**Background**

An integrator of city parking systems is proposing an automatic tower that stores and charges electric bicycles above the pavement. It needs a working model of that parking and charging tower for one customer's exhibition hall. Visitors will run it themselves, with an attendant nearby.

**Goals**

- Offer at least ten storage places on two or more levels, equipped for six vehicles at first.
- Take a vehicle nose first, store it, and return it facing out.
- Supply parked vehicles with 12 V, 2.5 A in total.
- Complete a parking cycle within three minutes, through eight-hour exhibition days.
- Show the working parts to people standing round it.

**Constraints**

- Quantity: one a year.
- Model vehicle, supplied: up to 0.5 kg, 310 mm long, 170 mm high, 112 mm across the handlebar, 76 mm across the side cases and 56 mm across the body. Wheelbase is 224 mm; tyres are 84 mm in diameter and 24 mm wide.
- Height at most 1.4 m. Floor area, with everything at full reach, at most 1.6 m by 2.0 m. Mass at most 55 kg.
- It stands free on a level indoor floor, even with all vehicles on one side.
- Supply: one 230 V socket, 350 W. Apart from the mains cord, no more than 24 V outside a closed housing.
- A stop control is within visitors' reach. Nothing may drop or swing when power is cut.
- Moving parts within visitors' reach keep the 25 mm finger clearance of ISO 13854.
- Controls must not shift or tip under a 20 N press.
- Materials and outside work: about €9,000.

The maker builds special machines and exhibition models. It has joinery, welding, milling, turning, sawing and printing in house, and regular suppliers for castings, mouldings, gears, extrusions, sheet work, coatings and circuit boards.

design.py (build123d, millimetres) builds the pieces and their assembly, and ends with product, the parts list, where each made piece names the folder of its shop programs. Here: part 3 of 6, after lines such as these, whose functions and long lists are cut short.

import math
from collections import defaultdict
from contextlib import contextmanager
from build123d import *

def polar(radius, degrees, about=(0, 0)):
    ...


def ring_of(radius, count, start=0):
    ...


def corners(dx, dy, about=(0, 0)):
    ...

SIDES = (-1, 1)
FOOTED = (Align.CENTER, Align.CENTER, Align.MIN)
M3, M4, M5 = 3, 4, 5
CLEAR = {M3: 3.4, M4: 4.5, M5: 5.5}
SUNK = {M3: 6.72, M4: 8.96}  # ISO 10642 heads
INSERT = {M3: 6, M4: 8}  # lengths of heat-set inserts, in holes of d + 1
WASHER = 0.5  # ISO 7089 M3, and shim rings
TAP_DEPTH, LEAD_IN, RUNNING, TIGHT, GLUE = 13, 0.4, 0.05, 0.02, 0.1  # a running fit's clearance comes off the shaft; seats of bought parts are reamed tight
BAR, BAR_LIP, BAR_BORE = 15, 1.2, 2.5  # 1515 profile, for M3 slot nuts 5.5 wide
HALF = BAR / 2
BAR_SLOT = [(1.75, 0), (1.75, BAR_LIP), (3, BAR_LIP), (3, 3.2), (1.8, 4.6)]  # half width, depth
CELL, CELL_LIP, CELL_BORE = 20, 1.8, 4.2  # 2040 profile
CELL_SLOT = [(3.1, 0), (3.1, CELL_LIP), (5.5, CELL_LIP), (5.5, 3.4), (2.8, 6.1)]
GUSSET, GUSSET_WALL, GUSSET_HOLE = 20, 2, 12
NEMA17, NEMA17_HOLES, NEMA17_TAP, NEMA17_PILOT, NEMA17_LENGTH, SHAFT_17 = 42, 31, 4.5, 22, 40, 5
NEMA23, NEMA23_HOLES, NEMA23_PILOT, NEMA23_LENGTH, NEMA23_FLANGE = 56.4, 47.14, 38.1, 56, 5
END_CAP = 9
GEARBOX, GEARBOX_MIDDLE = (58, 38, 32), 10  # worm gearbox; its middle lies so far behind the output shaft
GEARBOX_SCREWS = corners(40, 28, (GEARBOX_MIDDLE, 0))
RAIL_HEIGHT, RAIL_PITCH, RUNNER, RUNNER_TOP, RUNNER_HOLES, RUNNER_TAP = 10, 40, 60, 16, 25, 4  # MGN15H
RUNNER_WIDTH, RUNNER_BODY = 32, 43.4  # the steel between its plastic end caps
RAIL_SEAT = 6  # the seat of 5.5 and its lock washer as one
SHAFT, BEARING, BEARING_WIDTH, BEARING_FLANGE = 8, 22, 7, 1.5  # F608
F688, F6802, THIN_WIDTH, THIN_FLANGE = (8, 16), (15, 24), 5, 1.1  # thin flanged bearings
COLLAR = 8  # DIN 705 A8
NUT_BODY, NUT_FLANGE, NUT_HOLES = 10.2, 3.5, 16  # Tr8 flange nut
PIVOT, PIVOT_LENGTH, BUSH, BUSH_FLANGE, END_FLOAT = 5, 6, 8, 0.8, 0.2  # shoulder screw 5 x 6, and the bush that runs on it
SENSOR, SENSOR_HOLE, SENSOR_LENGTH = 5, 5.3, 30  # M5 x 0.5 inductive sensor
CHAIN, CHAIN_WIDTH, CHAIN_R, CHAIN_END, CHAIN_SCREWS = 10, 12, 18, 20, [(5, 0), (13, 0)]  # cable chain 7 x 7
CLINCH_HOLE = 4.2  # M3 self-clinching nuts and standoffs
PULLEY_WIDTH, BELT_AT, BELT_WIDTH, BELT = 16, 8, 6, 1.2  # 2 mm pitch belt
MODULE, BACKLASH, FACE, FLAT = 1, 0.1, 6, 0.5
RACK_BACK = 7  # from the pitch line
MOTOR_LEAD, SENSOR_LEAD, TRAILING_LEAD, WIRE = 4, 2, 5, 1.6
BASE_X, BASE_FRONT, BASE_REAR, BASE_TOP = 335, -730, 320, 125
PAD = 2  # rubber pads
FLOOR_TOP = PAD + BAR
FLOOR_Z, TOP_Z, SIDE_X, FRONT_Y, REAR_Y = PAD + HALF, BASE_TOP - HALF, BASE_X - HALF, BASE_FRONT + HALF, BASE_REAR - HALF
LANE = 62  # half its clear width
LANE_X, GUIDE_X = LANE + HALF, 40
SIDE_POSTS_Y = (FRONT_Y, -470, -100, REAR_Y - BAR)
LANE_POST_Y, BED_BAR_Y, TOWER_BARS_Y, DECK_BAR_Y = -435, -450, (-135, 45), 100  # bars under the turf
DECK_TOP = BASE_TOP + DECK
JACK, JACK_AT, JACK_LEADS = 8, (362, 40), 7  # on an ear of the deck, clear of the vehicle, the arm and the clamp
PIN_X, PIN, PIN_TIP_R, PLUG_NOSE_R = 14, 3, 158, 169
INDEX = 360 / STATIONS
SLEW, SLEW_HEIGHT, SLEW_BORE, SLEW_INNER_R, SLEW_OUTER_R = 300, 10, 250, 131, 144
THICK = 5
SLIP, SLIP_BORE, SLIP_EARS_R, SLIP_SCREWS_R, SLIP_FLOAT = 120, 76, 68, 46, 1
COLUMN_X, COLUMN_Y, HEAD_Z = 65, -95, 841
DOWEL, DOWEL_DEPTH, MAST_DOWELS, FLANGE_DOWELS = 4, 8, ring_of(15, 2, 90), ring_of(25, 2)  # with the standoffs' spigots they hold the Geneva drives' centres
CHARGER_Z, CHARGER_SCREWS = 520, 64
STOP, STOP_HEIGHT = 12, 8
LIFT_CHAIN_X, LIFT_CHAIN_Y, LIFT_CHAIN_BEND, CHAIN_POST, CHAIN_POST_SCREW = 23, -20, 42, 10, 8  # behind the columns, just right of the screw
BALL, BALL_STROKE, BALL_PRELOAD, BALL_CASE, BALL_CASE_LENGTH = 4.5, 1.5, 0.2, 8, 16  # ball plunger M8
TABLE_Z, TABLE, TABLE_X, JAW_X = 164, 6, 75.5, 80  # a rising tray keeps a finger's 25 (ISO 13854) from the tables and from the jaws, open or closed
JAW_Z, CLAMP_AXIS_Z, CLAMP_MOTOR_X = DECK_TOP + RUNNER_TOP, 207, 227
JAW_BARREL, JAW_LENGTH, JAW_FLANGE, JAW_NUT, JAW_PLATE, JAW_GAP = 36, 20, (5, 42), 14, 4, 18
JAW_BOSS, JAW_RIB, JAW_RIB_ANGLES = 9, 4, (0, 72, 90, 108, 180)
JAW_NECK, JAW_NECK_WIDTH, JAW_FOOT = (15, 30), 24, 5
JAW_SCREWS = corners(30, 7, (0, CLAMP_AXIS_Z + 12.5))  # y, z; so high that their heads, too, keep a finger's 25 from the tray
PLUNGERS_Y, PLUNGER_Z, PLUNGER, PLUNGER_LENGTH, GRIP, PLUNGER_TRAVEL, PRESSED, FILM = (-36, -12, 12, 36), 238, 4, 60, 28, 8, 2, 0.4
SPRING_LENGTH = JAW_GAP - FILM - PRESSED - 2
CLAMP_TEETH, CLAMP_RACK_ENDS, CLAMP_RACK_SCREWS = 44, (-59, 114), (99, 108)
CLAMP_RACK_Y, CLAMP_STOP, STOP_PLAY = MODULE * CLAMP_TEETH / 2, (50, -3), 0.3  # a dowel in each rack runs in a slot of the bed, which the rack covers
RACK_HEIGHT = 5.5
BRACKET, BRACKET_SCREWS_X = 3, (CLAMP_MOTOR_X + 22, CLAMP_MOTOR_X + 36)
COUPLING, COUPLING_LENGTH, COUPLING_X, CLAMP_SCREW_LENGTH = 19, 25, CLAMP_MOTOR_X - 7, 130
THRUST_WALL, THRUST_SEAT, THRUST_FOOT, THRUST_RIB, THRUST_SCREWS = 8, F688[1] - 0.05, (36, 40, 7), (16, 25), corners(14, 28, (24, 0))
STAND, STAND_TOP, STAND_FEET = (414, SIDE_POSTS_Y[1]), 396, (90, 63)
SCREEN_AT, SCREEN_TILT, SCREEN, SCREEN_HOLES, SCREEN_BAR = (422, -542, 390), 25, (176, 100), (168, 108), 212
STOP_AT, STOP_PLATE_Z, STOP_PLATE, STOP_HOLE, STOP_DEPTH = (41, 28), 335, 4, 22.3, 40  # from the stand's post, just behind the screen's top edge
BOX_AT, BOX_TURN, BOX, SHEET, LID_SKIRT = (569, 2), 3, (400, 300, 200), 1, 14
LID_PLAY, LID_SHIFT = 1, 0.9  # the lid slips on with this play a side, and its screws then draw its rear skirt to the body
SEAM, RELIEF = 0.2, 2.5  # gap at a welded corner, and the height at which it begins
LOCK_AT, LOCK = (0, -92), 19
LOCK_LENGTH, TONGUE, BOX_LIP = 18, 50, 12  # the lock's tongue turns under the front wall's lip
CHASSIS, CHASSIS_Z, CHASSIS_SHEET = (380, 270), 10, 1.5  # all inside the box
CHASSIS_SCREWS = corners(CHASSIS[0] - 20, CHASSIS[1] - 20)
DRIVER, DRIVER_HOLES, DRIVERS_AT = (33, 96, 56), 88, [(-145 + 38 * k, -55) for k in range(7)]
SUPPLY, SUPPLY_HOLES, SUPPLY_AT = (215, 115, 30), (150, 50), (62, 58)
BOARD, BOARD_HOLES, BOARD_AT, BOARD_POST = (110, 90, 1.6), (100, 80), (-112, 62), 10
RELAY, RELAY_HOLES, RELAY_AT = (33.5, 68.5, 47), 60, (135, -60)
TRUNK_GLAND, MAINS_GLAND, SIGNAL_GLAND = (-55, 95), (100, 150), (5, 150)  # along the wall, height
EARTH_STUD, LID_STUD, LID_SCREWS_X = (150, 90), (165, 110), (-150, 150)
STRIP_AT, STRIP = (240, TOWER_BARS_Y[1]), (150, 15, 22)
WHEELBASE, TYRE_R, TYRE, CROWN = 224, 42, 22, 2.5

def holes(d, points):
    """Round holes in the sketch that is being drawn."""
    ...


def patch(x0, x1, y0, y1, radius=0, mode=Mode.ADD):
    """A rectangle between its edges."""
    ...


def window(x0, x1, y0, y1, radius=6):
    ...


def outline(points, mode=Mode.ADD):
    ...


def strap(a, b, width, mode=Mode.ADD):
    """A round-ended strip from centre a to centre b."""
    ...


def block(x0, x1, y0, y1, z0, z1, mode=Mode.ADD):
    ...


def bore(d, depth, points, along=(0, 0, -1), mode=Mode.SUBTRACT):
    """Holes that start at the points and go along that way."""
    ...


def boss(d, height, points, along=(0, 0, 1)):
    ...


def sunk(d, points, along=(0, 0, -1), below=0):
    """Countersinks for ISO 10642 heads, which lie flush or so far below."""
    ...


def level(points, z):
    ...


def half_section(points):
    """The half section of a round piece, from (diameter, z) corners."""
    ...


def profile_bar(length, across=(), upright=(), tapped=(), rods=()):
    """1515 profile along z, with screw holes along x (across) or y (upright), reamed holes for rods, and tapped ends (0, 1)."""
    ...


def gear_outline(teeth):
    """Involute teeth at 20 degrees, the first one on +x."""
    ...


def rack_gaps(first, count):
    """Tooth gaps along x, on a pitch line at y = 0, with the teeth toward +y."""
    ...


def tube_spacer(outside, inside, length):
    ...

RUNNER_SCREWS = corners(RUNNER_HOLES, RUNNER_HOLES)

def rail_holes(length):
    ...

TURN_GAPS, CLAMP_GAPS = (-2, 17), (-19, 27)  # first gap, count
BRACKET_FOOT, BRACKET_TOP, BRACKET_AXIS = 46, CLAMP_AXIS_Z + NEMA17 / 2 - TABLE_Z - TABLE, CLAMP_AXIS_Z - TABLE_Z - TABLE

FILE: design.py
def make_clamp_bracket():
    """Folded sheet; x = 0 is the motor's face."""
    with BuildPart() as bracket:
        with BuildSketch(Plane.XZ) as side:
            outline([(-BRACKET, 0), (BRACKET_FOOT, 0), (BRACKET_FOOT, BRACKET), (0, BRACKET), (0, BRACKET_TOP), (-BRACKET, BRACKET_TOP)])
            for corner, radius in (((-BRACKET, 0), 2 * BRACKET), ((0, BRACKET), BRACKET)):
                fillet(side.vertices().sort_by_distance(corner)[0], radius)
        extrude(amount=NEMA17 / 2, both=True)
        bore(NEMA17_PILOT + 0.4, BRACKET, [(0, 0, BRACKET_AXIS)], (-1, 0, 0))
        bore(CLEAR[M3], BRACKET, [(0, y, z) for y, z in corners(NEMA17_HOLES, NEMA17_HOLES, (0, BRACKET_AXIS))], (-1, 0, 0))
        bore(CLEAR[M4], BRACKET, [(x - CLAMP_MOTOR_X, 0, BRACKET) for x in BRACKET_SCREWS_X])
    return bracket.part


def make_bearing_bridge():
    """It stands on the pedestal, with a rib under the coupling; its two bearings take the screw's thrust both ways."""
    axis, (length, width, foot), (rib, rib_height) = CLAMP_AXIS_Z - TABLE_Z - TABLE, THRUST_FOOT, THRUST_RIB
    with BuildPart() as bridge:
        with BuildSketch(Plane.YZ) as wall:
            outline([(s * y, z) for s in SIDES for y, z in [(width / 2, 0), (width / 2, rib_height), (9, axis + 13)][::s]])
            fillet(wall.vertices().group_by(Axis.Y)[-1], 8)
        extrude(amount=THRUST_WALL)
        block(0, length, -width / 2, width / 2, 0, foot)
        with BuildSketch(Plane.XZ):
            outline([(0, 0), (length, 0), (length, 2 * foot), (length / 2, rib_height), (0, rib_height)])
        extrude(amount=rib / 2, both=True)
        with BuildSketch(Plane.XZ):  # it overhangs the table
            outline([(0, 0), (THRUST_WALL + 2, 0), (0, foot - 1)])
        extrude(amount=width, both=True, mode=Mode.SUBTRACT)
        bore(THRUST_SEAT, THRUST_WALL, [(0, 0, axis)], (1, 0, 0))
        bore(CLEAR[M3], foot, level(THRUST_SCREWS, foot))
    return bridge.part


def make_jaw_block():
    """A ribbed barrel on a neck. The origin is on the runner, under the flange that takes the jaw's plates; a tab reaches down to the rack."""
    (flange, width), (front, back), side = JAW_FLANGE, JAW_NECK, RUNNER_WIDTH / 2 + 1
    rack_top, rack_end, axis, table = DECK_TOP + 0.2 + RACK_HEIGHT - JAW_Z, CLAMP_RACK_ENDS[1] - JAW_X, CLAMP_AXIS_Z - JAW_Z, TABLE_Z - JAW_Z
    seats, studs = [(RUNNER / 2 + x, y) for x, y in RUNNER_SCREWS], [(0, y, z - JAW_Z) for y, z in JAW_SCREWS]
    toe, heel = seats[0][0] - 5, seats[-1][0] + 5
    with BuildPart() as jaw:
        with BuildSketch(Plane.YZ):
            patch(-width / 2, width / 2, axis - 15, axis + width / 2, 4)
        extrude(amount=flange)
        boss(JAW_BARREL, JAW_LENGTH - flange, [(flange, 0, axis)], (1, 0, 0))
        boss(JAW_BOSS, JAW_NUT, studs, (1, 0, 0))
        boss(JAW_RIB, JAW_LENGTH, [(0, *polar(JAW_BARREL / 2, a, (0, axis))) for a in JAW_RIB_ANGLES], (1, 0, 0))
        with BuildSketch(Plane.XZ):
            outline([(front, 0), (heel, 0), (heel, JAW_FOOT), (back, table - 2), (back, table + 12), (JAW_LENGTH, axis - 16), (JAW_LENGTH, axis), (flange, axis), (flange, axis - 22), (front, table + TABLE + 1)])
        extrude(amount=JAW_NECK_WIDTH / 2, both=True)
        block(toe, heel, -side, side, 0, JAW_FOOT)
        block(toe, rack_end, -side - 4, -side, rack_top, JAW_FOOT)
        block(toe, rack_end, -CLAMP_RACK_Y - RACK_BACK - 2, -side, rack_top, rack_top + 4)
        bore(CLEAR[M3], JAW_FOOT, level(seats, JAW_FOOT))
        with BuildSketch(Plane.XY.offset(JAW_FOOT)):  # notches for the driver
            for x, y in seats:
                strap((x, y), (x, 2 * y), 6.5)
        extrude(amount=axis + width, mode=Mode.SUBTRACT)
        bore(CLEAR[M3], 4, [(x - JAW_X, -CLAMP_RACK_Y - 4, rack_top + 4) for x in CLAMP_RACK_SCREWS])
        bore(NUT_BODY + 0.3, JAW_LENGTH, [(0, 0, axis)], (1, 0, 0))
        with BuildSketch(Plane.YZ.offset(JAW_NUT)):  # the nut's flange and its screws lie sunk
            patch(-NUT_BODY / 2 - 0.7, NUT_BODY / 2 + 0.7, axis - 12, axis + 12, 2)
        extrude(amount=JAW_LENGTH, mode=Mode.SUBTRACT)
        bore(2.3, 12, [(JAW_NUT, 0, axis + s * NUT_HOLES / 2) for s in SIDES], (-1, 0, 0))  # pilots for tapping screws
        bore(M3 + 1, 11, studs, (1, 0, 0))
    return jaw.part


def make_jaw_plate():
    """x along the lane, y up from the screw's axis."""
    with BuildPart() as plate:
        with BuildSketch() as face:
            outline([(-24, 4), (24, 4), (48, 18), (48, 42), (-48, 42), (-48, 18)])  # it ends a finger's 25 from the tray that rises to the wheels
            fillet(face.vertices(), 4)
            holes(NUT_BODY, [(0, 0)])
            holes(CLEAR[M3], [(y, z - CLAMP_AXIS_Z) for y, z in JAW_SCREWS])
            holes(PLUNGER + 0.2, [(y, PLUNGER_Z - CLAMP_AXIS_Z) for y in PLUNGERS_Y])
        extrude(amount=JAW_PLATE)
    return plate.part


def make_jaw_spacer():
    return tube_spacer(6, CLEAR[M3], JAW_GAP)


COLLAR_LENGTH = JAW_GAP - FILM - PLUNGER_TRAVEL
COLLAR_SECTION = [(PLUNGER - TIGHT, 0), (8, 0), (8, 2), (5.6, 2), (5.6, COLLAR_LENGTH), (PLUNGER - TIGHT, COLLAR_LENGTH)]


def make_plunger_collar():
    """It seats the spring, and its two ends stop the plunger."""
    with BuildPart() as collar:
        revolve(half_section(COLLAR_SECTION), Axis.Z)
    return collar.part


SPRING_OUTER, SPRING_WIRE, SPRING_COILS, SPRING_FREE = 7.2, 0.6, 7, 20.5  # 3.9 N each on the vehicle: the eight tips hold 19 N


def make_plunger_spring():
    with BuildPart() as spring:
        Cylinder(SPRING_OUTER / 2, SPRING_LENGTH, align=FOOTED)
        bore(SPRING_OUTER - 2 * SPRING_WIRE, SPRING_LENGTH, [(0, 0, SPRING_LENGTH)])
    return spring.part


def make_clamp_rack():
    with BuildPart() as rack:
        block(*CLAMP_RACK_ENDS, -RACK_BACK, MODULE, 0, RACK_HEIGHT)
        extrude(rack_gaps(*CLAMP_GAPS), RACK_HEIGHT, mode=Mode.SUBTRACT)
        bore(M3, RACK_HEIGHT, [(x, -4, RACK_HEIGHT) for x in CLAMP_RACK_SCREWS])
        bore(DOWEL - TIGHT, RACK_HEIGHT, [(*CLAMP_STOP, RACK_HEIGHT)])
    return rack.part


def make_clamp_pinion():
    with BuildPart() as pinion:
        extrude(gear_outline(CLAMP_TEETH), RACK_HEIGHT)
        bore(PIVOT, RACK_HEIGHT, [(0, 0, RACK_HEIGHT)])
    return pinion.part


# ================================================================ Screen stand and box

SCREEN_PLANE = Plane(SCREEN_AT, x_dir=(1, 0, 0), z_dir=(0, -math.sin(math.radians(SCREEN_TILT)), math.cos(math.radians(SCREEN_TILT))))  # the top of its two bars


def make_stand_post():
    return profile_bar(STAND_TOP - PAD, tapped=[1])


def make_long_foot():
    return profile_bar(STAND_FEET[0])


def make_short_foot():
    return profile_bar(STAND_FEET[1])


def make_stand_link():
    return profile_bar(STAND[0] - HALF - BASE_X)


def make_screen_bar():
    return profile_bar(SCREEN_BAR)


def make_screen_arm():
    """It stands on the post and slopes down under both bars."""
    under = lambda y, z: tuple(SCREEN_PLANE.from_local_coords((0, y, z - BAR)) - Vector(*STAND, STAND_TOP))[1:]
    side, tilt = [under(-66, -6), under(-66, 0)], math.radians(SCREEN_TILT)
    heel = side[0][0] - side[0][1] / math.tan(tilt)
    with BuildPart() as arm:
        with BuildSketch():
            outline([(HALF, 6), (HALF, 0), (heel, 0), *side, (heel - 6 * math.tan(tilt / 2), 6)])
        extrude(amount=BAR)
        bore(CLEAR[M3], 6, [(0, 6, HALF)], (0, -1, 0))
        bore(CLEAR[M3], 6, [(*under(s * SCREEN_HOLES[1] / 2, 0), HALF) for s in SIDES], (math.sin(tilt), -math.cos(tilt), 0))
    return arm.part


def make_stop_plate():
    """It lies round a corner of the stand's post, on two corner brackets."""
    with BuildPart() as plate:
        with BuildSketch():
            patch(-HALF, STOP_AT[0] + 22, -HALF, STOP_AT[1] + 22, 5)
            window(-BAR, HALF, -BAR, HALF, 0)
            holes(STOP_HOLE, [STOP_AT])
            holes(M3, [(HALF + GUSSET_HOLE, 0), (0, HALF + GUSSET_HOLE)])
        extrude(amount=STOP_PLATE)
    return plate.part


def folded_pan(length, width, height):
    """Sheet with four sides bent up at one thickness' radius. The long sides lap the short ones' edges, and the corners are welded and ground."""
    with BuildPart() as pan:
        for plane, across, along in ((Plane.YZ, width, length), (Plane.XZ, length, width)):
            with BuildSketch(plane) as section:
                for inset, radius, mode in ((0, 2 * SHEET, Mode.ADD), (SHEET, SHEET, Mode.SUBTRACT)):
                    patch(inset - across / 2, across / 2 - inset, inset, 2 * height, radius, mode)
                patch(-across, across, height, 3 * height, 0, Mode.SUBTRACT)
            extrude(section.sketch, along / 2 - 2 * SHEET, both=True)
        for s in SIDES:
            block(-length / 2, length / 2, s * (width / 2 - SHEET), s * width / 2, RELIEF, height)
            block(s * (length / 2 - SHEET), s * length / 2, SHEET + SEAM - width / 2, width / 2 - SHEET - SEAM, RELIEF, height)
    return pan.part

BOX_BODY = (BOX[0] - 2 * (SHEET + LID_PLAY), BOX[1] - 2 * (SHEET + LID_PLAY), BOX[2] - 2 * SHEET)
LID_SCREW_Z, LID_SCREW_HOLE = BOX[2] - LID_SKIRT / 2 - 1, 4  # wide, for the scatter of the bends
REAR_HOLES = [(16.2, MAINS_GLAND), (16.2, SIGNAL_GLAND), (CLEAR[M4], EARTH_STUD)] + [(CLINCH_HOLE, (x, LID_SCREW_Z)) for x in LID_SCREWS_X]
TRUNK_HOLE = 20.2


def make_box_body():
    front, top = -BOX_BODY[1] / 2, BOX[2] - SHEET
    with BuildPart() as box:
        add(folded_pan(*BOX_BODY))
        block(-BOX[0], BOX[0], front, front + SHEET, top - 2 * SHEET, top, Mode.SUBTRACT)
        with BuildSketch(Plane.YZ) as lip:
            outline([(front, top - 5), (front, top), (front + BOX_LIP, top), (front + BOX_LIP, top - SHEET), (front + SHEET, top - SHEET), (front + SHEET, top - 5)])
            for corner, radius in (((front, top), 2 * SHEET), ((front + SHEET, top - SHEET), SHEET)):
                fillet(lip.vertices().sort_by_distance(corner)[0], radius)
        extrude(amount=BOX_BODY[0] / 2 - 2 * SHEET, both=True)
        for d, (x, z) in REAR_HOLES:
            bore(d, 2, [(x, BOX_BODY[1] / 2, z)], (0, -1, 0))
        bore(TRUNK_HOLE, 2, [(-BOX_BODY[0] / 2, *TRUNK_GLAND)], (1, 0, 0))
        bore(CLINCH_HOLE, SHEET, level(CHASSIS_SCREWS, SHEET))
    return box.part


def make_box_lid():
    """Drawn upside down, turned over about y."""
    with BuildPart() as lid:
        add(folded_pan(BOX[0], BOX[1], LID_SKIRT))
        bore(LOCK + 0.2, SHEET, [(*LOCK_AT, SHEET)])
        bore(M4, SHEET, [(-LID_STUD[0], LID_STUD[1], SHEET)])
        bore(LID_SCREW_HOLE, 2, [(x, BOX[1] / 2, BOX[2] - LID_SCREW_Z) for x in LID_SCREWS_X], (0, -1, 0))
    return lid.part


DRIVER_SCREWS = [(x, y + s * DRIVER_HOLES / 2) for x, y in DRIVERS_AT for s in SIDES]
RELAY_SCREWS = [(RELAY_AT[0], RELAY_AT[1] + s * RELAY_HOLES / 2) for s in SIDES]
CHASSIS_NUTS = DRIVER_SCREWS + RELAY_SCREWS + corners(*BOARD_HOLES, BOARD_AT)


def make_chassis():
    with BuildPart() as plate:
        with BuildSketch():
            RectangleRounded(*CHASSIS, 5)
            for x0, x1, y0, y1 in ((-154, -70, 30, 94), (-2, 126, 12, 104), (-155, 95, -88, -22)):  # air passes under board, supply and drivers
                window(x0, x1, y0, y1)
            holes(CLEAR[M3], CHASSIS_SCREWS)
            holes(CLEAR[M4], corners(*SUPPLY_HOLES, SUPPLY_AT))
            holes(CLINCH_HOLE, CHASSIS_NUTS)
        extrude(amount=CHASSIS_SHEET)
    return plate.part


def make_controller_board():
    with BuildPart() as board:
        with BuildSketch():
            Rectangle(*BOARD[:2])
            holes(3.2, corners(*BOARD_HOLES))
        extrude(amount=BOARD[2])
    return board.part


# ================================================================ Bought parts, to their catalogue sizes

def screw_body(d, length, head, key):
    with BuildPart() as screw:
        revolve(half_section([(0, -length), (0.8 * d, -length), (d, 0.1 * d - length), *head]), Axis.Z)
        with BuildSketch(Plane.XY.offset(head[-1][1])):
            RegularPolygon(key / 2, 6, major_radius=False)
        extrude(amount=-0.35 * d, mode=Mode.SUBTRACT)
    return screw.part


def make_button_screw(d, length):
    return screw_body(d, length, [(d, 0), (1.9 * d, 0), (1.9 * d, 0.15 * d), (1.05 * d, 0.55 * d), (0, 0.55 * d)], {3: 2, 4: 2.5, 5: 3}[d])


def make_cap_screw(d, length):
    head, key = {3: (5.5, 2.5), 4: (7, 3), 5: (8.5, 4)}[d]
    return screw_body(d, length, [(d, 0), (head, 0), (head, d), (0, d)], key)


def make_sunk_screw(d, length):
    return screw_body(d, length, [(d, (d - SUNK[d]) / 2), (SUNK[d], 0), (0, 0)], {3: 2, 4: 2.5}[d])


def make_set_screw(d, length):
    return screw_body(d, length, [(d, 0), (0, 0)], d / 2)


def make_hex_bolt(length):
    with BuildPart() as bolt:
        with BuildSketch():
            RegularPolygon(3.5, 6, major_radius=False)
        extrude(amount=0.7 * M4)
        boss(M4, length, [(0, 0, 0)], (0, 0, -1))
    return bolt.part


def make_tapping_screw():
    return screw_body(2.9, 13, [(2.9, 0), (5.5, 0), (5.5, 1.4), (3.6, 2.4), (0, 2.4)], 2)


def make_insert(d):
    with BuildPart() as insert:
        revolve(half_section([(d, -INSERT[d]), (d + 1, -INSERT[d]), (d + 1, 0), (d, 0)]), Axis.Z)
    return insert.part


def make_shoulder_screw():
    """z = 0 is the shoulder, on the tapped piece."""
    return screw_body(M4, 5, [(M4, 0), (PIVOT - 0.04, 0), (PIVOT - 0.04, PIVOT_LENGTH), (8, PIVOT_LENGTH), (8, PIVOT_LENGTH + 3), (0, PIVOT_LENGTH + 3)], 2.5)


def make_hex_nut(d, flats, height):
    with BuildPart() as nut:
        with BuildSketch():
            RegularPolygon(flats / 2, 6, major_radius=False)
            holes(d, [(0, 0)])
        extrude(amount=height)
    return nut.part


def make_lock_nut():
    with BuildPart() as nut:
        add(make_hex_nut(M4, 7, 3.2))
        revolve(half_section([(M4, 3.2), (6.6, 3.2), (5.6, 5), (M4, 5)]), Axis.Z)
    return nut.part


def make_clinch_nut():
    with BuildPart() as nut:
        revolve(half_section([(M3, -0.9), (CLINCH_HOLE, -0.9), (CLINCH_HOLE, 0), (6.3, 0), (6.3, 1.5), (M3, 1.5)]), Axis.Z)
    return nut.part


def make_lid_stud():
    with BuildPart() as stud:
        revolve(half_section([(0, 0), (M4, 0), (M4, 11.5), (3.1, 12), (0, 12)]), Axis.Z)
    return stud.part


def make_slot_nut():
    """Its leaf, pressed back by 0.8, bears on the slot's floor and keeps the nut where it is slid to."""
    floor = BAR_LIP - BAR_SLOT[-1][1]
    with BuildPart() as nut:
        block(-2.75, 2.75, -2.75, 2.75, -1.8, 0)
        with BuildSketch(Plane.XZ):
            outline([(1.9, -1.8), (2.7, -1.8), (5.5, floor + 0.3), (5.5, floor)])
        extrude(amount=1.25, both=True)
        bore(M3, 1.8, [(0, 0, 0)])
    return nut.part


def make_column_nut(d=M3):
    """Its sprung ball bears on the slot's floor."""
    with BuildPart() as nut:
        with BuildSketch(Plane.YZ):
            outline([(-4.8, 0), (4.8, 0), (4.8, -1.6), (3.2, -3.2), (-3.2, -3.2), (-4.8, -1.6)])
        extrude(amount=6, both=True)
        with Locations((4, 0, CELL_LIP - CELL_SLOT[-1][1] + 1.5)):
            Sphere(1.5)
        bore(d, 3.2, [(0, 0, 0)])
    return nut.part


def make_corner_bracket():
    """Its legs lie along x and z."""
    with BuildPart() as bracket:
        with BuildSketch(Plane.XZ):
            outline([(0, 0), (GUSSET, 0), (GUSSET, GUSSET_WALL + 1), (GUSSET_WALL + 1, GUSSET), (0, GUSSET)])
        extrude(amount=HALF, both=True)
        block(GUSSET_WALL, GUSSET, 1.5 - HALF, HALF - 1.5, GUSSET_WALL, GUSSET, Mode.SUBTRACT)
        bore(CLEAR[M3], GUSSET_WALL, [(GUSSET_HOLE, 0, 0)], (0, 0, 1))
        bore(CLEAR[M3], GUSSET_WALL, [(0, 0, GUSSET_HOLE)], (1, 0, 0))
    return bracket.part


def make_pin(d, length):
    with BuildPart() as pin:
        revolve(half_section([(0, 0), (d - 0.8, 0), (d, 0.6), (d, length - 0.6), (d - 0.8, length), (0, length)]), Axis.Z)
    return pin.part


def make_pad():
    with BuildPart() as pad:
        boss(12, PAD, [(0, 0, 0)], (0, 0, -1))
    return pad.part


def make_bearing_outer():
    """The flange's underside is z = 0."""
    low, top = BEARING_FLANGE - BEARING_WIDTH, BEARING_FLANGE
    with BuildPart() as ring:
        revolve(half_section([(19, low), (BEARING, low), (BEARING, 0), (25, 0), (25, top), (19, top), (19, top - 0.5), (12.1, top - 0.5), (12.1, top - 2), (14.1, top - 3.5), (12.1, low + 2), (12.1, low + 0.5),
                              (19, low + 0.5)]), Axis.Z)
    return ring.part


def make_bearing_inner():
    low, top = BEARING_FLANGE - BEARING_WIDTH, BEARING_FLANGE
    with BuildPart() as ring:
        revolve(half_section([(SHAFT, low), (12, low), (12, low + 2), (14, top - 3.5), (12, top - 2), (12, top), (SHAFT, top)]), Axis.Z)
    return ring.part


def thin_race(d):
    """Where the two rings of a thin bearing meet, from bottom to top."""
    middle = THIN_FLANGE - THIN_WIDTH / 2
    return [(d, THIN_FLANGE - THIN_WIDTH), (d, middle - 1), (d + 1.5, middle), (d, middle + 1), (d, THIN_FLANGE)]


def make_thin_outer(inside, outside):
    """The flange's underside is z = 0."""
    with BuildPart() as ring:
        revolve(half_section([*thin_race(inside + 3.1), (outside + 2, THIN_FLANGE), (outside + 2, 0), (outside, 0), (outside, THIN_FLANGE - THIN_WIDTH)]), Axis.Z)
        bore(outside - 2, 0.3, [(0, 0, THIN_FLANGE)])  # the shield lies back
    return ring.part


def make_thin_inner(inside):
    with BuildPart() as ring:
        revolve(half_section([*thin_race(inside + 3), (inside, THIN_FLANGE), (inside, THIN_FLANGE - THIN_WIDTH)]), Axis.Z)
    return ring.part


RACE = SLEW_INNER_R + SLEW_OUTER_R


def make_slew_inner():
    with BuildPart() as ring:
        revolve(half_section([(SLEW_BORE, 0), (RACE - 0.1, 0), (RACE - 0.1, 3), (RACE + 3.9, 5), (RACE - 0.1, 7), (RACE - 0.1, SLEW_HEIGHT - 1), (SLEW_BORE, SLEW_HEIGHT - 1)]), Axis.Z)
        bore(CLEAR[M4], SLEW_HEIGHT, level(ring_of(SLEW_INNER_R, 4), SLEW_HEIGHT))
        bore(SUNK[M4], 2, level(ring_of(SLEW_INNER_R, 4), SLEW_HEIGHT))
        sunk(M4, level(ring_of(SLEW_INNER_R, 4), SLEW_HEIGHT - 2))
    return ring.part


def make_slew_outer():
    with BuildPart() as ring:
        revolve(half_section([(RACE + 0.1, 1), (SLEW, 1), (SLEW, SLEW_HEIGHT), (RACE + 0.1, SLEW_HEIGHT), (RACE + 0.1, 7), (RACE + 4.1, 5), (RACE + 0.1, 3)]), Axis.Z)
        bore(M4, SLEW_HEIGHT, level(ring_of(SLEW_OUTER_R, 4, 45), SLEW_HEIGHT))
        bore(5, 2, [(*polar(SLEW / 2, -INDEX), 5.5)], (*polar(-1, -INDEX), 0))  # the balls' filling plug
    return ring.part


def make_slip_stator():
    """It hangs on the rotor's bearing, clear of the deck; rubber grommets in its ears only keep it from turning."""
    with BuildPart() as case:
        with BuildSketch(Plane.XY.offset(2)):
            strap((-SLIP_EARS_R, 0), (SLIP_EARS_R, 0), 12)
            holes(7, ring_of(SLIP_EARS_R, 2))
        extrude(amount=2)
        boss(SLIP, SLEW_HEIGHT / 2 - SLIP_FLOAT - 0.05, [(0, 0, SLIP_FLOAT)])
        bore(SLIP_BORE, SLEW_HEIGHT, [(0, 0, SLEW_HEIGHT)])
    return case.part


def make_slip_grommet():
    with BuildPart() as grommet:
        revolve(half_section([(PIVOT, 0), (10, 0), (10, 2), (7, 2), (7, 4), (10, 4), (10, PIVOT_LENGTH), (PIVOT, PIVOT_LENGTH)]), Axis.Z)
    return grommet.part


def make_slip_rotor():
    with BuildPart() as case:
        revolve(half_section([(SLIP_BORE, SLEW_HEIGHT / 2), (SLIP, SLEW_HEIGHT / 2), (SLIP, SLEW_HEIGHT), (SLIP_BORE, SLEW_HEIGHT)]), Axis.Z)
        bore(M3, SLEW_HEIGHT / 2, level(ring_of(SLIP_SCREWS_R, 2, 90), SLEW_HEIGHT))
    return case.part


def rail_section(play=0):
    half = [(7.5, 0), (7.5, 5.5), (6.3, 6.7), (7.5, 7.9), (7.5, RAIL_HEIGHT + play)]
    with BuildSketch(Plane.YZ) as section:
        outline([(y + play, z) for y, z in half] + [(-y - play, z) for y, z in reversed(half)])
    return section.sketch


def make_rail(length):
    """Along x from 0."""
    with BuildPart() as rail:
        extrude(rail_section(), length, dir=(1, 0, 0))
        bore(3.5, RAIL_HEIGHT, [(x, 0, RAIL_HEIGHT) for x in rail_holes(length)])
        bore(6, RAIL_HEIGHT - RAIL_SEAT, [(x, 0, RAIL_HEIGHT) for x in rail_holes(length)])
    return rail.part


def make_runner():
    with BuildPart() as runner:
        block(-RUNNER_BODY / 2, RUNNER_BODY / 2, -RUNNER_WIDTH / 2, RUNNER_WIDTH / 2, 4, RUNNER_TOP)
        block(-RUNNER / 2, RUNNER / 2, 0.3 - RUNNER_WIDTH / 2, RUNNER_WIDTH / 2 - 0.3, 4, RUNNER_TOP - 0.3)
        extrude(rail_section(0.03), RUNNER, both=True, mode=Mode.SUBTRACT)
        bore(M3, RUNNER_TAP, level(RUNNER_SCREWS, RUNNER_TOP))
    return runner.part


def stepper_17():
    """The frame of a 42 mm stepper, hanging below z = 0: a stack of laminations between two end caps."""
    with BuildPart() as case:
        for top, length, size, corner in ((0, END_CAP, NEMA17, 4), (0, NEMA17_LENGTH, NEMA17 - 0.6, 5), (END_CAP - NEMA17_LENGTH, END_CAP, NEMA17, 4)):
            with BuildSketch(Plane.XY.offset(top)) as plan:
                Rectangle(size, size)
                chamfer(plan.vertices(), corner)
            extrude(amount=-length)
    return case.part


def make_motor_17():
    with BuildPart() as motor:
        add(stepper_17())
        boss(NEMA17_PILOT, 2, [(0, 0, 0)])
        bore(M3, NEMA17_TAP, level(corners(NEMA17_HOLES, NEMA17_HOLES), 0))
        revolve(rotor_section(5, 3, 0.05), Axis.Z, mode=Mode.SUBTRACT)
    return motor.part


def rotor_section(d, length, play=0):
    """A shaft with the rotor that the motor's case holds."""
    return half_section([(0, -24 - play), (20 + 2 * play, -24 - play), (20 + 2 * play, -8 + play), (min(d, 8) + 2 * play, -8 + play), (min(d, 8) + 2 * play, length), (0, length)])


def make_rotor(d, length, flat=True):
    with BuildPart() as rotor:
        revolve(rotor_section(d, length), Axis.Z)
        if flat:
            block(d / 2 - FLAT, d, -d, d, 4, length, Mode.SUBTRACT)
    return rotor.part


def make_screw_motor():
    with BuildPart() as motor:
        add(make_motor_17())
        revolve(rotor_section(SHAFT, 3, 0.05), Axis.Z, mode=Mode.SUBTRACT)
    return motor.part


def make_gear_motor():
    """The motor lies along x, across the output shaft."""
    length, width, depth = GEARBOX
    with BuildPart() as motor:
        block(GEARBOX_MIDDLE - length / 2, GEARBOX_MIDDLE + length / 2, -width / 2, width / 2, -depth, 0)
        with Locations(Plane((GEARBOX_MIDDLE + length / 2, 0, -depth / 2), x_dir=(0, 1, 0), z_dir=(-1, 0, 0))):
            add(stepper_17())
        bore(M3, 6, level(GEARBOX_SCREWS, 0))
        revolve(rotor_section(SHAFT, 3, 0.05), Axis.Z, mode=Mode.SUBTRACT)
    return motor.part


def make_motor_23(encoder=False):
    screws = corners(NEMA23_HOLES, NEMA23_HOLES)
    with BuildPart() as motor:
        with BuildSketch():
            RectangleRounded(NEMA23, NEMA23, 4)
        extrude(amount=-NEMA23_LENGTH)
        with BuildSketch(Plane.XY.offset(-END_CAP)):
            Rectangle(2 * NEMA23, 2 * NEMA23)
            Rectangle(NEMA23 - 0.8, NEMA23 - 0.8, mode=Mode.SUBTRACT)
        extrude(amount=2 * END_CAP - NEMA23_LENGTH, mode=Mode.SUBTRACT)
        with BuildSketch(Plane.XY.offset(-NEMA23_FLANGE)):
            with Locations(*corners(NEMA23, NEMA23)):
                RectangleRounded(19, 19, 4)
        extrude(amount=-NEMA23_LENGTH, mode=Mode.SUBTRACT)
        boss(NEMA23_PILOT, 1.6, [(0, 0, 0)])
        if encoder:
            boss(29, 24, [(0, 0, -NEMA23_LENGTH)], (0, 0, -1))
        bore(5, NEMA23_FLANGE, level(screws, 0))
        revolve(rotor_section(SHAFT, 3, 0.05), Axis.Z, mode=Mode.SUBTRACT)
    return motor.part


def make_lead_nut(flats=True):
    """The flange stands on z = 0; it is round with four holes, or has two flats and two holes."""
    with BuildPart() as nut:
        with BuildSketch():
            Circle(11)
            if flats:
                Rectangle(22, NUT_BODY + 0.4, mode=Mode.INTERSECT)
            holes(CLEAR[M3], ring_of(NUT_HOLES / 2, 2 if flats else 4))
        extrude(amount=NUT_FLANGE)
        boss(NUT_BODY, 11.5, [(0, 0, 0)], (0, 0, -1))
        bore(SHAFT + 0.1, 15, [(0, 0, NUT_FLANGE)])
    return nut.part


def make_collar():
    with BuildPart() as collar:
        revolve(half_section([(SHAFT, 0), (16, 0), (16, COLLAR), (SHAFT, COLLAR)]), Axis.Z)
        bore(M4, 8, [(8, 0, COLLAR / 2)], (-1, 0, 0))
    return collar.part


def make_pulley(d, shaft):
    hub = max(d - 5, 16)
    with BuildPart() as pulley:
        revolve(half_section([(shaft, 0), (hub, 0), (hub, BELT_AT - 1), (d + 4, BELT_AT - 1), (d + 4, BELT_AT - 0.3), (d, BELT_AT - 0.3), (d, BELT_AT + BELT_WIDTH + 0.3), (d + 4, BELT_AT + BELT_WIDTH + 0.3),
                              (d + 4, PULLEY_WIDTH), (shaft, PULLEY_WIDTH)]), Axis.Z)
        bore(M4, hub / 2, [(hub / 2, 0, 3.5)], (-1, 0, 0))
    return pulley.part


def make_belt(first, second, centres):
    lean = math.degrees(math.acos((first - second) / 2 / centres))
    with BuildPart() as belt:
        with BuildSketch():
            for grow, mode in ((BELT, Mode.ADD), (0, Mode.SUBTRACT)):
                a, b = ([polar(d / 2 + grow, turn, (x, 0)) for turn in turns] for d, x, turns in ((first, 0, (lean, 180, -lean)), (second, centres, (-lean, 0, lean))))
                with BuildLine():
                    ThreePointArc(*a)
                    Line(a[2], b[0])
                    ThreePointArc(*b)
                    Line(b[2], a[0])
                make_face(mode=mode)
        extrude(amount=BELT_WIDTH)
    return belt.part


def make_coupling():
    with BuildPart() as hubs:
        revolve(half_section([(5, 0), (COUPLING, 0), (COUPLING, 9), (12, 9), (12, 16), (COUPLING, 16), (COUPLING, COUPLING_LENGTH), (SHAFT, COUPLING_LENGTH), (SHAFT, 13), (5, 13)]), Axis.Z)
        bore(M4, COUPLING / 2, [(COUPLING / 2, 0, z) for z in (4.5, COUPLING_LENGTH - 4.5)], (-1, 0, 0))
    return hubs.part


def make_spider():
    with BuildPart() as spider:
        revolve(half_section([(12, 9), (COUPLING - 0.4, 9), (COUPLING - 0.4, 16), (12, 16)]), Axis.Z)
    return spider.part


def make_sensor(d=SENSOR):
    """Its face is z = 0, and its lead leaves at the other end."""
    with BuildPart() as sensor:
        boss(d, SENSOR_LENGTH, [(0, 0, 0)], (0, 0, -1))
    return sensor.part


def make_detent_case():
    """z = 0 is the middle of its ball, which sits in the notch; the spring inside is not drawn."""
    mouth, floor = BALL_STROKE - BALL_PRELOAD - BALL / 2, BALL / 2 + BALL_STROKE - BALL_PRELOAD
    lip, tail = 2 * math.sqrt(BALL_STROKE * (BALL - BALL_STROKE)), mouth + BALL_CASE_LENGTH
    with BuildPart() as case:
        revolve(half_section([(lip, mouth), (BALL_CASE - 1.6, mouth), (BALL_CASE, mouth + 0.8), (BALL_CASE, tail), (0, tail), (0, floor), (BALL + 0.1, floor), (BALL + 0.1, mouth + 0.4)]), Axis.Z)
        block(-0.6, 0.6, -BALL_CASE, BALL_CASE, tail - 1.5, tail, Mode.SUBTRACT)
    return case.part


def make_detent_ball():
    with BuildPart() as ball:
        Sphere(BALL / 2)
    return ball.part


def make_film_sensor():
    with BuildPart() as film:
        with BuildSketch():
            RectangleRounded(90, 12, 3)
            holes(PLUNGER + 0.4, [(y, 0) for y in PLUNGERS_Y])
        extrude(amount=FILM)
    return film.part


def make_rubber_tip():
    with BuildPart() as tip:
        revolve(half_section([(0, -2), (4, -2), (6.5, -0.5), (6.5, 6), (PLUNGER, 6), (PLUNGER, 0), (0, 0)]), Axis.Z)
    return tip.part


def make_spring_pin():
    with BuildPart() as pin:
        revolve(half_section([(0, -10), (PIN, -10), (PIN, 0), (4, 0), (4, 1), (2.4, 1), (2.4, PLUG_NOSE_R - PIN_TIP_R - 0.6), (1.2, PLUG_NOSE_R - PIN_TIP_R), (0, PLUG_NOSE_R - PIN_TIP_R)]), Axis.Z)
    return pin.part


def make_jack():
    with BuildPart() as jack:
        revolve(half_section([(0, -14), (JACK, -14), (JACK, 0), (10, 0), (10, 2), (5.6, 2), (5.6, -8), (0, -8)]), Axis.Z)
    return jack.part


def make_charger():
    """Its ears lie on z = 0, along y."""
    with BuildPart() as charger:
        block(-13, 27, -25, 25, 0, 56)
        block(-7, 7, -CHARGER_SCREWS / 2 - 5, CHARGER_SCREWS / 2 + 5, 0, 2)
        bore(CLEAR[M3], 2, [(0, s * CHARGER_SCREWS / 2, 2) for s in SIDES])
    return charger.part


def make_terminal_strip():
    length, width, height = STRIP
    with BuildPart() as strip:
        block(-length / 2, length / 2, -width / 2, width / 2, 0, 2)
        block(10 - length / 2, length / 2 - 10, -width / 2, width / 2, 0, height)
        bore(CLEAR[M3], 2, [(s * (length / 2 - 5), 0, 2) for s in SIDES])
    return strip.part


def make_screen():
    with BuildPart() as screen:
        block(-SCREEN[0] / 2, SCREEN[0] / 2, -SCREEN[1] / 2, SCREEN[1] / 2, 0, 2)
        with BuildSketch():
            with Locations(*corners(*SCREEN_HOLES)):
                RectangleRounded(8, 10, 2)
            holes(CLEAR[M3], corners(*SCREEN_HOLES))
        extrude(amount=2)
        block(-87, 79, -SCREEN[1] / 2 + 1, SCREEN[1] / 2 - 1, 2, 8)
        block(-81, 73, -41, 45, 7, 8, Mode.SUBTRACT)
    return screen.part


def make_screen_glass():
    with BuildPart() as glass:
        block(-81, 73, -41, 45, 7, 8)
    return glass.part


def make_screen_ribbon():
    """The touch panel's flat lead folds round the lower edge."""
    edge = 1 - SCREEN[1] / 2
    with BuildPart() as ribbon:
        block(36, 66, edge - 0.3, edge + 3, 2, 8.3)
        block(36, 66, edge, edge + 3, 2, 8, Mode.SUBTRACT)
    return ribbon.part


def make_screen_socket():
    """The socket by which the screen's pages are loaded."""
    edge = -SCREEN[0] / 2
    with BuildPart() as socket:
        block(edge - 5, edge, -8, 10, 0, 7)
        block(edge - 5, edge - 1, -7, 9, 1, 6, Mode.SUBTRACT)
    return socket.part


def make_driver():
    """It stands on its narrow side, with its terminals on top."""
    width, length, height = DRIVER
    with BuildPart() as driver:
        block(-width / 2, width / 2, -length / 2, length / 2, 0, 3)
        block(-width / 2, width / 2, 9 - length / 2, length / 2 - 9, 0, height)
        block(-5, 5, -33, 33, height, height + 12)
        bore(CLEAR[M3], 3, [(0, s * DRIVER_HOLES / 2, 3) for s in SIDES])
    return driver.part


def make_relay():
    width, length, height = RELAY
    with BuildPart() as relay:
        block(-width / 2, width / 2, -length / 2, length / 2, 0, 3)
        block(-width / 2, width / 2, 9 - length / 2, length / 2 - 9, 0, height)
        bore(CLEAR[M3], 3, [(0, s * RELAY_HOLES / 2, 3) for s in SIDES])
    return relay.part


def make_supply():
    length, width, height = SUPPLY
    with BuildPart() as supply:
        block(-length / 2, length / 2, -width / 2, width / 2, 0, height)
        bore(M4, 5, level(corners(*SUPPLY_HOLES), 0), (0, 0, 1))
    return supply.part


def make_clinch_standoff():
    with BuildPart() as standoff:
        revolve(half_section([(M3, 0), (CLINCH_HOLE, 0), (CLINCH_HOLE, CHASSIS_Z), (M3, CHASSIS_Z)]), Axis.Z)
    return standoff.part


def make_hex_post(length):
    with BuildPart() as post:
        add(make_hex_nut(M3, 5.5, length))
        boss(M3, 7, [(0, 0, 3)], (0, 0, -1))
    return post.part


def make_gland(d, cable):
    with BuildPart() as gland:
        add(make_hex_nut(cable, d + 3, 3.5))
        revolve(half_section([(cable, -8), (d, -8), (d, 0), (d - 1, 0), (d - 1, 6), (d + 4, 6), (d + 4, 18), (d - 1, 22), (cable, 22)]), Axis.Z)
    return gland.part


def make_cable_bush(d):
    """A rubber sleeve that squeezes into a hole of that size; its flange lies on z = 0."""
    with BuildPart() as bush:
        revolve(half_section([(d - 2.4, -THICK), (d + 0.4, -THICK), (d + 0.4, 0), (d + 2.4, 0), (d + 2.4, 1.2), (d - 2.4, 1.2)]), Axis.Z)
    return bush.part


def make_wire_sleeve():
    with BuildPart() as sleeve:
        Cylinder(CLEAR[M3] / 2 + 0.1, 7)
        Cylinder(WIRE / 2 + 0.1, 7, mode=Mode.SUBTRACT)
    return sleeve.part


def make_cable_tie():
    """Drawn tight round a post and the two wires on its -x face."""
    with BuildPart() as tie:
        with BuildSketch():
            patch(-HALF - WIRE - 1, HALF + 1, -HALF - 1, HALF + 1, 1.5)
            patch(-2, 2, HALF, HALF + 4.5)
            window(-HALF - WIRE, HALF, -HALF, HALF, 0.5)
        extrude(amount=2.5)
    return tie.part


def make_chain_end():
    with BuildPart() as end:
        block(0, CHAIN_END, -CHAIN_WIDTH / 2, CHAIN_WIDTH / 2, 0, CHAIN)
        block(0, CHAIN_END, -3.75, 3.75, 2, CHAIN, Mode.SUBTRACT)
        bore(CLEAR[M3], 2, level(CHAIN_SCREWS, 2))
        sunk(M3, level(CHAIN_SCREWS, 2))
    return end.part


def make_lock_washer():
    return tube_spacer(8, 4.3, 0.8)


def make_washer(inside, outside):
    with BuildPart() as washer:
        revolve(half_section([(inside, 0), (outside, 0), (outside, WASHER), (inside, WASHER)]), Axis.Z)
    return washer.part


def make_earth_lug():
    with BuildPart() as lug:
        with BuildSketch():
            Circle(4)
            patch(-16, 0, -2, 2)
            holes(4.3, [(0, 0)])
        extrude(amount=0.8)
        boss(4, 8, [(-16, 0, 2)], (1, 0, 0))
    return lug.part


def make_stop_button():
    with BuildPart() as button:
        revolve(half_section([(0, -STOP_DEPTH), (22, -STOP_DEPTH), (22, 0), (29, 0), (29, 8), (18, 8), (18, 14), (40, 14), (40, 20), (28, 26), (0, 26)]), Axis.Z)
    return button.part


def make_cam_lock():
    with BuildPart() as lock:
        revolve(half_section([(10, -LOCK_LENGTH), (LOCK, -LOCK_LENGTH), (LOCK, 0), (28, 0), (26, 2.5), (15, 2.5), (15, -5), (10, -5)]), Axis.Z)
    return lock.part


def make_lock_barrel():
    with BuildPart() as barrel:
        revolve(half_section([(0, -LOCK_LENGTH - 0.1), (9.9, -LOCK_LENGTH - 0.1), (9.9, -4.95), (14.9, -4.95), (14.9, -3), (0, -3)]), Axis.Z)
        with BuildSketch(Plane.XY.offset(-3)):
            RegularPolygon(5, 3)
        extrude(amount=5)
    return barrel.part


def make_lock_tongue():
    low, high = -LOCK_LENGTH - 0.1, -2 * SHEET - 0.1
    with BuildPart() as tongue:
        with BuildSketch(Plane.XZ):
            outline([(-8, low), (18, low), (34, high), (TONGUE, high), (TONGUE, high - 2), (35, high - 2), (19, low - 2), (-8, low - 2)])
        extrude(amount=8, both=True)
    return tongue.part


def faired(rows, x=0):
    """A smooth body along y through rows of (y, half width, low, high)."""
    with BuildPart() as body:
        for y, half, low, high in rows:
            with BuildSketch(Plane.XZ.offset(-y)):
                with Locations((x, (low + high) / 2)):
                    RectangleRounded(2 * half, high - low, 0.8 * min(half, (high - low) / 2))
        loft()
    return body.part


AXLE_Z = TYRE_R - CROWN  # the tyres' crowns sink into the deck's slot
VEHICLE_TOP = 96


def vehicle_wheel():
    half = [(0, 17), (14, 17), (14, 4), (48, 4), (54, TYRE / 2 - 1), (64, TYRE / 2 + 1), (2 * AXLE_Z - 4, TYRE / 2 + 1), (2 * AXLE_Z, TYRE / 2 - 1), (2 * AXLE_Z, 6), (2 * TYRE_R, 3)]
    with BuildPart() as wheel:
        revolve(half_section(half + [(d, -z) for d, z in reversed(half)]), Axis.Z)
        bore(12, 8, level(ring_of(15.5, 5), 4))
    return wheel.part


def make_vehicle():
    with BuildPart() as vehicle:
        for y in (-WHEELBASE / 2, WHEELBASE / 2):
            with Locations(Plane((0, y, AXLE_Z), z_dir=(1, 0, 0))):
                add(vehicle_wheel())
        with BuildSketch(Plane.YZ) as side:
            outline([(-55, 28), (35, 24), (52, 62), (52, VEHICLE_TOP), (-62, VEHICLE_TOP), (-62, 60)])
            fillet(side.vertices(), 8)
        extrude(amount=GRIP, both=True)
        for s in SIDES:
            boss(9, 70, [(s * 15, -WHEELBASE / 2, AXLE_Z)], (0, 1, 0.1))
            boss(8, 128, [(s * 15, WHEELBASE / 2, AXLE_Z)], (0, -0.42, 1))
            boss(7, 58, [(0, 63, 155)], (s, -0.3, 0.15))
        boss(16, 78, [(0, 44, 84)], (0, 0.27, 1))
        boss(12, 40, [(-20, 65, 151)], (1, 0, 0))
        boss(26, 22, [(0, 74, 132)], (0, 1, 0))
        add(faired([(-38, 15, 92, 112), (-15, 19, 90, 108), (12, 14, 92, 110)]))
    return vehicle.part


def make_vehicle_tank():
    with BuildPart() as tank:
        add(faired([(4, 10, 94, 112), (16, 19, 90, 128), (32, 22, 88, 136), (46, 17, 90, 133), (52, 9, 98, 124)]))
        add(make_vehicle(), mode=Mode.SUBTRACT)
    return tank.part


def make_vehicle_tail():
    with BuildPart() as tail:
        add(faired([(-84, 14, 104, 118), (-66, 20, 92, 121), (-42, 19, 90, 117)]))
        for s in SIDES:
            add(faired([(-122, 5, 72, 92), (-108, 10, 58, 102), (-75, 12, 60, 110), (-48, 8, 78, 108)], s * 26))
        add(make_vehicle(), mode=Mode.SUBTRACT)
    return tail.part


# ================================================================ Placing: each call notes a copy's place, its body and its step of assembly

UP, DOWN, RIGHT, LEFT, BACK, FRONT = (Vector(v) for v in ((0, 0, 1), (0, 0, -1), (1, 0, 0), (-1, 0, 0), (0, 1, 0), (0, -1, 0)))
places, bodies, joins, named = defaultdict(list), defaultdict(list, frame=[]), [], {}
frames, steps, slotted_bars = [(Plane.XY, "frame")], [[]], []


def at(point, z=UP, x=None):
    return Plane(point, x_dir=x, z_dir=z).location


def spun(point, degrees, z=UP):
    return at(point, z, (*polar(1, degrees), 0))


def world(point):
    return frames[-1][0].from_local_coords(Vector(point))


def heading(way):
    return [round(v, 6) for v in world(way) - world((0, 0, 0))]


@contextmanager
def within(place=Location(), body=None):
    """What follows is placed in these coordinates, and belongs to this body."""
    frames.append((Plane(frames[-1][0].location * place), body or frames[-1][1]))
    yield
    frames.pop()


@contextmanager
def built_aside(name, way=UP, travel=60, path=None):
    """What follows is put together on the bench, and goes in as one."""
    steps.append([])
    yield
    inner, name = steps.pop(), f"{name} {sum(map(len, places.values()))}"
    steps[-1] += [{"group": name, "steps": inner}, {"put": ["@" + name], **({"path": [heading(p) for p in path]} if path else {"from": heading(way), "travel": travel})}]


def note(piece, place, body=None):
    places[piece].append(frames[-1][0].location * place)
    bodies[body or frames[-1][1]].append(name := f"{piece}-{len(places[piece])}")
    return name


def put_unit(*parts, way=UP, travel=40):
    """(piece, place) or (piece, place, body), all in one step."""
    names = [note(*part) for part in parts]
    steps[-1].append({"put": names, "from": heading(way), "travel": travel})
    return names


def put(piece, *where, way=UP, travel=40, body=None):
    names = put_unit(*[(piece, w if isinstance(w, Location) else Location(w), body) for w in where], way=way, travel=travel)
    return names if len(names) > 1 else names[0]


def join(kind, one, *others):
    joins.extend([one, other, kind] for other in others)


def put_bar(piece, start, end, way=UP, travel=40, up=None, half=(HALF, HALF)):
    """A profile from start to end. The nuts that later screws need are slid in before it is fitted."""
    along = (Vector(end) - Vector(start)).normalized()
    up = up or (BACK if abs(along.Z) > 0.9 else UP)
    name, length = put(piece, at(start, along, up.cross(along)), way=way, travel=travel), (Vector(end) - Vector(start)).length
    slotted_bars.append({"name": name, "plane": Plane(places[piece][-1]), "length": length, "half": half, "body": frames[-1][1], "steps": steps[-1], "step": steps[-1][-1], "nuts": None})
    return name


def slot_nut(point, normal, column_nut="Column nut"):
    """A nut in the slot of the profile whose face holds this point, if there is one."""
    point, normal = world(point), Vector(heading(normal))
    for bar in slotted_bars:
        plane, offset = bar["plane"], point - bar["plane"].origin
        x, y, z = (offset.dot(d) for d in (plane.x_dir, plane.y_dir, plane.z_dir))
        if 0 < z < bar["length"] and abs(max(abs(x) - bar["half"][0], abs(y) - bar["half"][1])) < 0.01 and abs(normal.dot(plane.z_dir)) < 0.01 and offset.dot(normal) > 0:
            piece, lip = ("Slot nut", BAR_LIP) if bar["half"][1] == HALF else (column_nut, CELL_LIP)
            if bar["nuts"] is None:
                bar["nuts"], group = [], bar["name"] + " with nuts"
                first = [{"put": [bar["name"]]}, {"put": bar["nuts"], "from": [round(v, 6) for v in plane.z_dir], "travel": round(bar["length"] + 5)}]
                bar["steps"].insert(bar["steps"].index(bar["step"]), {"group": group, "steps": first})
                bar["step"]["put"] = ["@" + group]
            bar["nuts"].append(note(piece, frames[-1][0].location.inverse() * at(point - normal * lip, normal, plane.z_dir), bar["body"]))


def screw(kind, heads, normal=UP, through=0, room=2):
    """Screws whose heads bear at these points; through is the grip, where they may end in a profile's slot."""
    length = float(kind.rpartition("x")[2])
    names = put(kind, *[at(p, normal) for p in heads], way=normal, travel=length + room)
    for p in heads if through else ():
        slot_nut(Vector(p) - Vector(normal) * through, normal)
    return names


def set_screw(kind, place, shaft, height, way=RIGHT, travel=16):
    """On the side of a hub that stands at this place, with its tip on the shaft of that radius; it goes in with threadlocker."""
    with within(place):
        put(kind, at(way * (shaft + float(kind.rpartition("x")[2])) + UP * height, way), way=way, travel=travel)


def collar(place, travel=40):
    with within(place):
        put("Collar", (0, 0, 0), travel=travel)
    set_screw("Set screw M4x4", place, SHAFT / 2, COLLAR / 2)


def inserts(d, piece, points, normal):
    join("press", piece, *put(f"Insert M{d}", *[at(p, normal) for p in points], way=normal, travel=INSERT[d] + 2))


def gusset(corner, u, v):
    corner = Vector(corner)
    put("Corner bracket", at(corner, v, u), way=(u + v).normalized(), travel=12)
    for leg, normal in ((u, v), (v, u)):
        screw("Button screw M3x6", [corner + leg * GUSSET_HOLE + normal * GUSSET_WALL], normal, GUSSET_WALL, 10)


def bearing(point, flange, plate, body, kind="Bearing"):
    """Pressed into a plate from the side of its flange; gives the inner ring."""
    outer, inner = put_unit((kind + " outer ring", at(point, flange)), (kind + " inner ring", at(point, flange), body), way=flange, travel=10)
    join("press", outer, plate)
    return inner


def sensor(face, looking, back, wall=THICK, piece="Home sensor"):
    """A sensor between two nuts, in a wall whose back lies so far behind its face."""
    put(piece, at(face, looking), way=-looking, travel=back + 2)
    for depth, way, travel in ((back - wall, looking, back - wall + 1), (back, -looking, SENSOR_LENGTH - back + 1)):
        put("Far sensor nut" if piece == "Far sensor" else "Sensor nut", at(Vector(face) - looking * depth, way, None if abs(looking.Z) < 1 else RIGHT), way=way, travel=travel)


def guide(rail, start, along, normal, length, every, kind="Cap screw M3x10"):
    """A miniature rail with screws in every so many holes."""
    name = put(rail, at(start, normal, along), way=normal, travel=15)
    screw(kind, [Vector(start) + along * d + normal * RAIL_SEAT for d in rail_holes(length)[::every]], normal, RAIL_SEAT)
    return name


def end_stop(point, along, normal):
    name = put("End stop", at(point, normal, along), way=normal, travel=15)
    screw("Cap screw M3x12", [Vector(point) + normal * STOP_HEIGHT], normal, STOP_HEIGHT)
    return name


def belt(piece, first, second, z):
    name = note(piece, spun((*first, z + BELT_AT), math.degrees(math.atan2(second[1] - first[1], second[0] - first[0]))))
    steps[-1].append({"put": [name], "in_place": "wound"})
    return name


def cable_bush(d, point, flange, plate):
    join("press", put(f"Cable bush {d}", at(point, flange), way=flange, travel=8), plate)


def chain_end(place):
    """The chain leaves along x."""
    with within(place):
        put("Chain end", (0, 0, 0), travel=12)
        screw("Sunk screw M3x6", level(CHAIN_SCREWS, 2))


def chain_post(y, top, facing, plate=THICK, kind="Button screw M3x12"):
    """An end of the carriage's chain, on a post under a plate whose underside lies at that height."""
    with within(at((LIFT_CHAIN_X, y, top), facing, DOWN)):
        with built_aside("chain post", travel=15):
            put("Chain post", (0, 0, -CHAIN_POST))
            chain_end(Location())
        screw(kind, [(-plate, s * CHAIN_POST_SCREW, -CHAIN_POST / 2) for s in SIDES], LEFT)


def pad(*points):
    for point, bar in points:
        join("glue", put("Rubber pad", (*point, PAD), way=DOWN, travel=5), bar)


# ================================================================ The machine, in its order of assembly

JOINT = "Button screw M3x25"  # through one profile into the tapped end of the next

def lay_frame():
    inner = BASE_X - BAR
    front = put_bar("Front bar", (-BASE_X, FRONT_Y, FLOOR_Z), (BASE_X, FRONT_Y, FLOOR_Z))
    guides = [put_bar("Guide bar", (s * GUIDE_X, FRONT_Y + HALF, FLOOR_Z), (s * GUIDE_X, TOWER_BARS_Y[0] - HALF, FLOOR_Z)) for s in SIDES]
    tower = put_bar("Tower bar", (-inner, TOWER_BARS_Y[0], FLOOR_Z), (inner, TOWER_BARS_Y[0], FLOOR_Z))
    crosses = [put_bar("Cross bar", (-inner, y, FLOOR_Z), (inner, y, FLOOR_Z)) for y in (TOWER_BARS_Y[1], REAR_Y)]
    screw(JOINT, [(s * GUIDE_X, TOWER_BARS_Y[0] + HALF, FLOOR_Z) for s in SIDES], BACK)
    for s in SIDES:
        put_bar("Floor half bar", (s * (GUIDE_X + HALF), LANE_POST_Y, FLOOR_Z), (s * inner, LANE_POST_Y, FLOOR_Z))
        screw(JOINT, [(s * (GUIDE_X - HALF), LANE_POST_Y, FLOOR_Z)], LEFT * s)
        side = put_bar("Floor side bar", (s * SIDE_X, FRONT_Y + HALF, FLOOR_Z), (s * SIDE_X, BASE_REAR, FLOOR_Z))
        screw(JOINT, [(s * BASE_X, y, FLOOR_Z) for y in (LANE_POST_Y, *TOWER_BARS_Y, REAR_Y)], RIGHT * s)
        pad(*[((s * SIDE_X, y), side) for y in (FRONT_Y + 25, -200, REAR_Y - 35)], ((s * 100, FRONT_Y), front), ((s * GUIDE_X, -400), guides[s > 0]),
            ((s * COLUMN_X, TOWER_BARS_Y[0]), tower), ((s * 125, TOWER_BARS_Y[1]), crosses[0]))
    screw(JOINT, [(s * x, BASE_FRONT, FLOOR_Z) for s in SIDES for x in (SIDE_X, GUIDE_X)], FRONT)
    posts = [(s * SIDE_X, y) for s in SIDES for y in SIDE_POSTS_Y] + [(s * LANE_X, y) for s in SIDES for y in (FRONT_Y, LANE_POST_Y)]
    for x, y in posts:
        put_bar("Base post", (x, y, FLOOR_TOP), (x, y, BASE_TOP - BAR))
    screw(JOINT, [(x, y, PAD) for x, y in posts if (abs(x), y) != (SIDE_X, FRONT_Y)], DOWN)
    for s in SIDES:
        gusset((s * inner, FRONT_Y, FLOOR_TOP), LEFT * s, UP)
        gusset((s * SIDE_X, FRONT_Y + HALF, FLOOR_TOP), BACK, UP)
        gusset((s * (LANE + BAR), FRONT_Y, FLOOR_TOP), RIGHT * s, UP)
        for k in SIDES:
            gusset((s * SIDE_X, SIDE_POSTS_Y[1] + k * HALF, FLOOR_TOP), BACK * k, UP)
    for s in SIDES:
        put_bar("Lane bar", (s * LANE_X, BASE_FRONT, TOP_Z), (s * LANE_X, TOWER_BARS_Y[0] + HALF, TOP_Z))
        put_bar("Top side bar", (s * SIDE_X, BASE_FRONT, TOP_Z), (s * SIDE_X, BASE_REAR, TOP_Z))
        for y in (FRONT_Y, BED_BAR_Y, TOWER_BARS_Y[0]):
            put_bar("Top half bar", (s * (LANE + BAR), y, TOP_Z), (s * inner, y, TOP_Z))
        screw(JOINT, [(s * LANE, y, TOP_Z) for y in (BED_BAR_Y, TOWER_BARS_Y[0])], LEFT * s)
        gusset((s * inner, FRONT_Y, BASE_TOP - BAR), LEFT * s, DOWN)
        gusset((s * (LANE + BAR), FRONT_Y, BASE_TOP - BAR), RIGHT * s, DOWN)
    for y in (DECK_BAR_Y, REAR_Y):
        put_bar("Cross bar", (-inner, y, TOP_Z), (inner, y, TOP_Z))
    for s in SIDES:
        screw(JOINT, [(s * BASE_X, y, TOP_Z) for y in (BED_BAR_Y, TOWER_BARS_Y[0], DECK_BAR_Y, REAR_Y)], RIGHT * s)
    screw(JOINT, level(posts, BASE_TOP))
    put("Terminal strip", (*STRIP_AT, FLOOR_TOP))
    screw("Button screw M3x6", [(STRIP_AT[0] + s * (STRIP[0] / 2 - 5), STRIP_AT[1], FLOOR_TOP + 2) for s in SIDES], UP, 2)


def side_view(x, y, z):
    """The place of a plate that is drawn in the lane's side view."""
    return at((x, y, z), RIGHT, BACK)
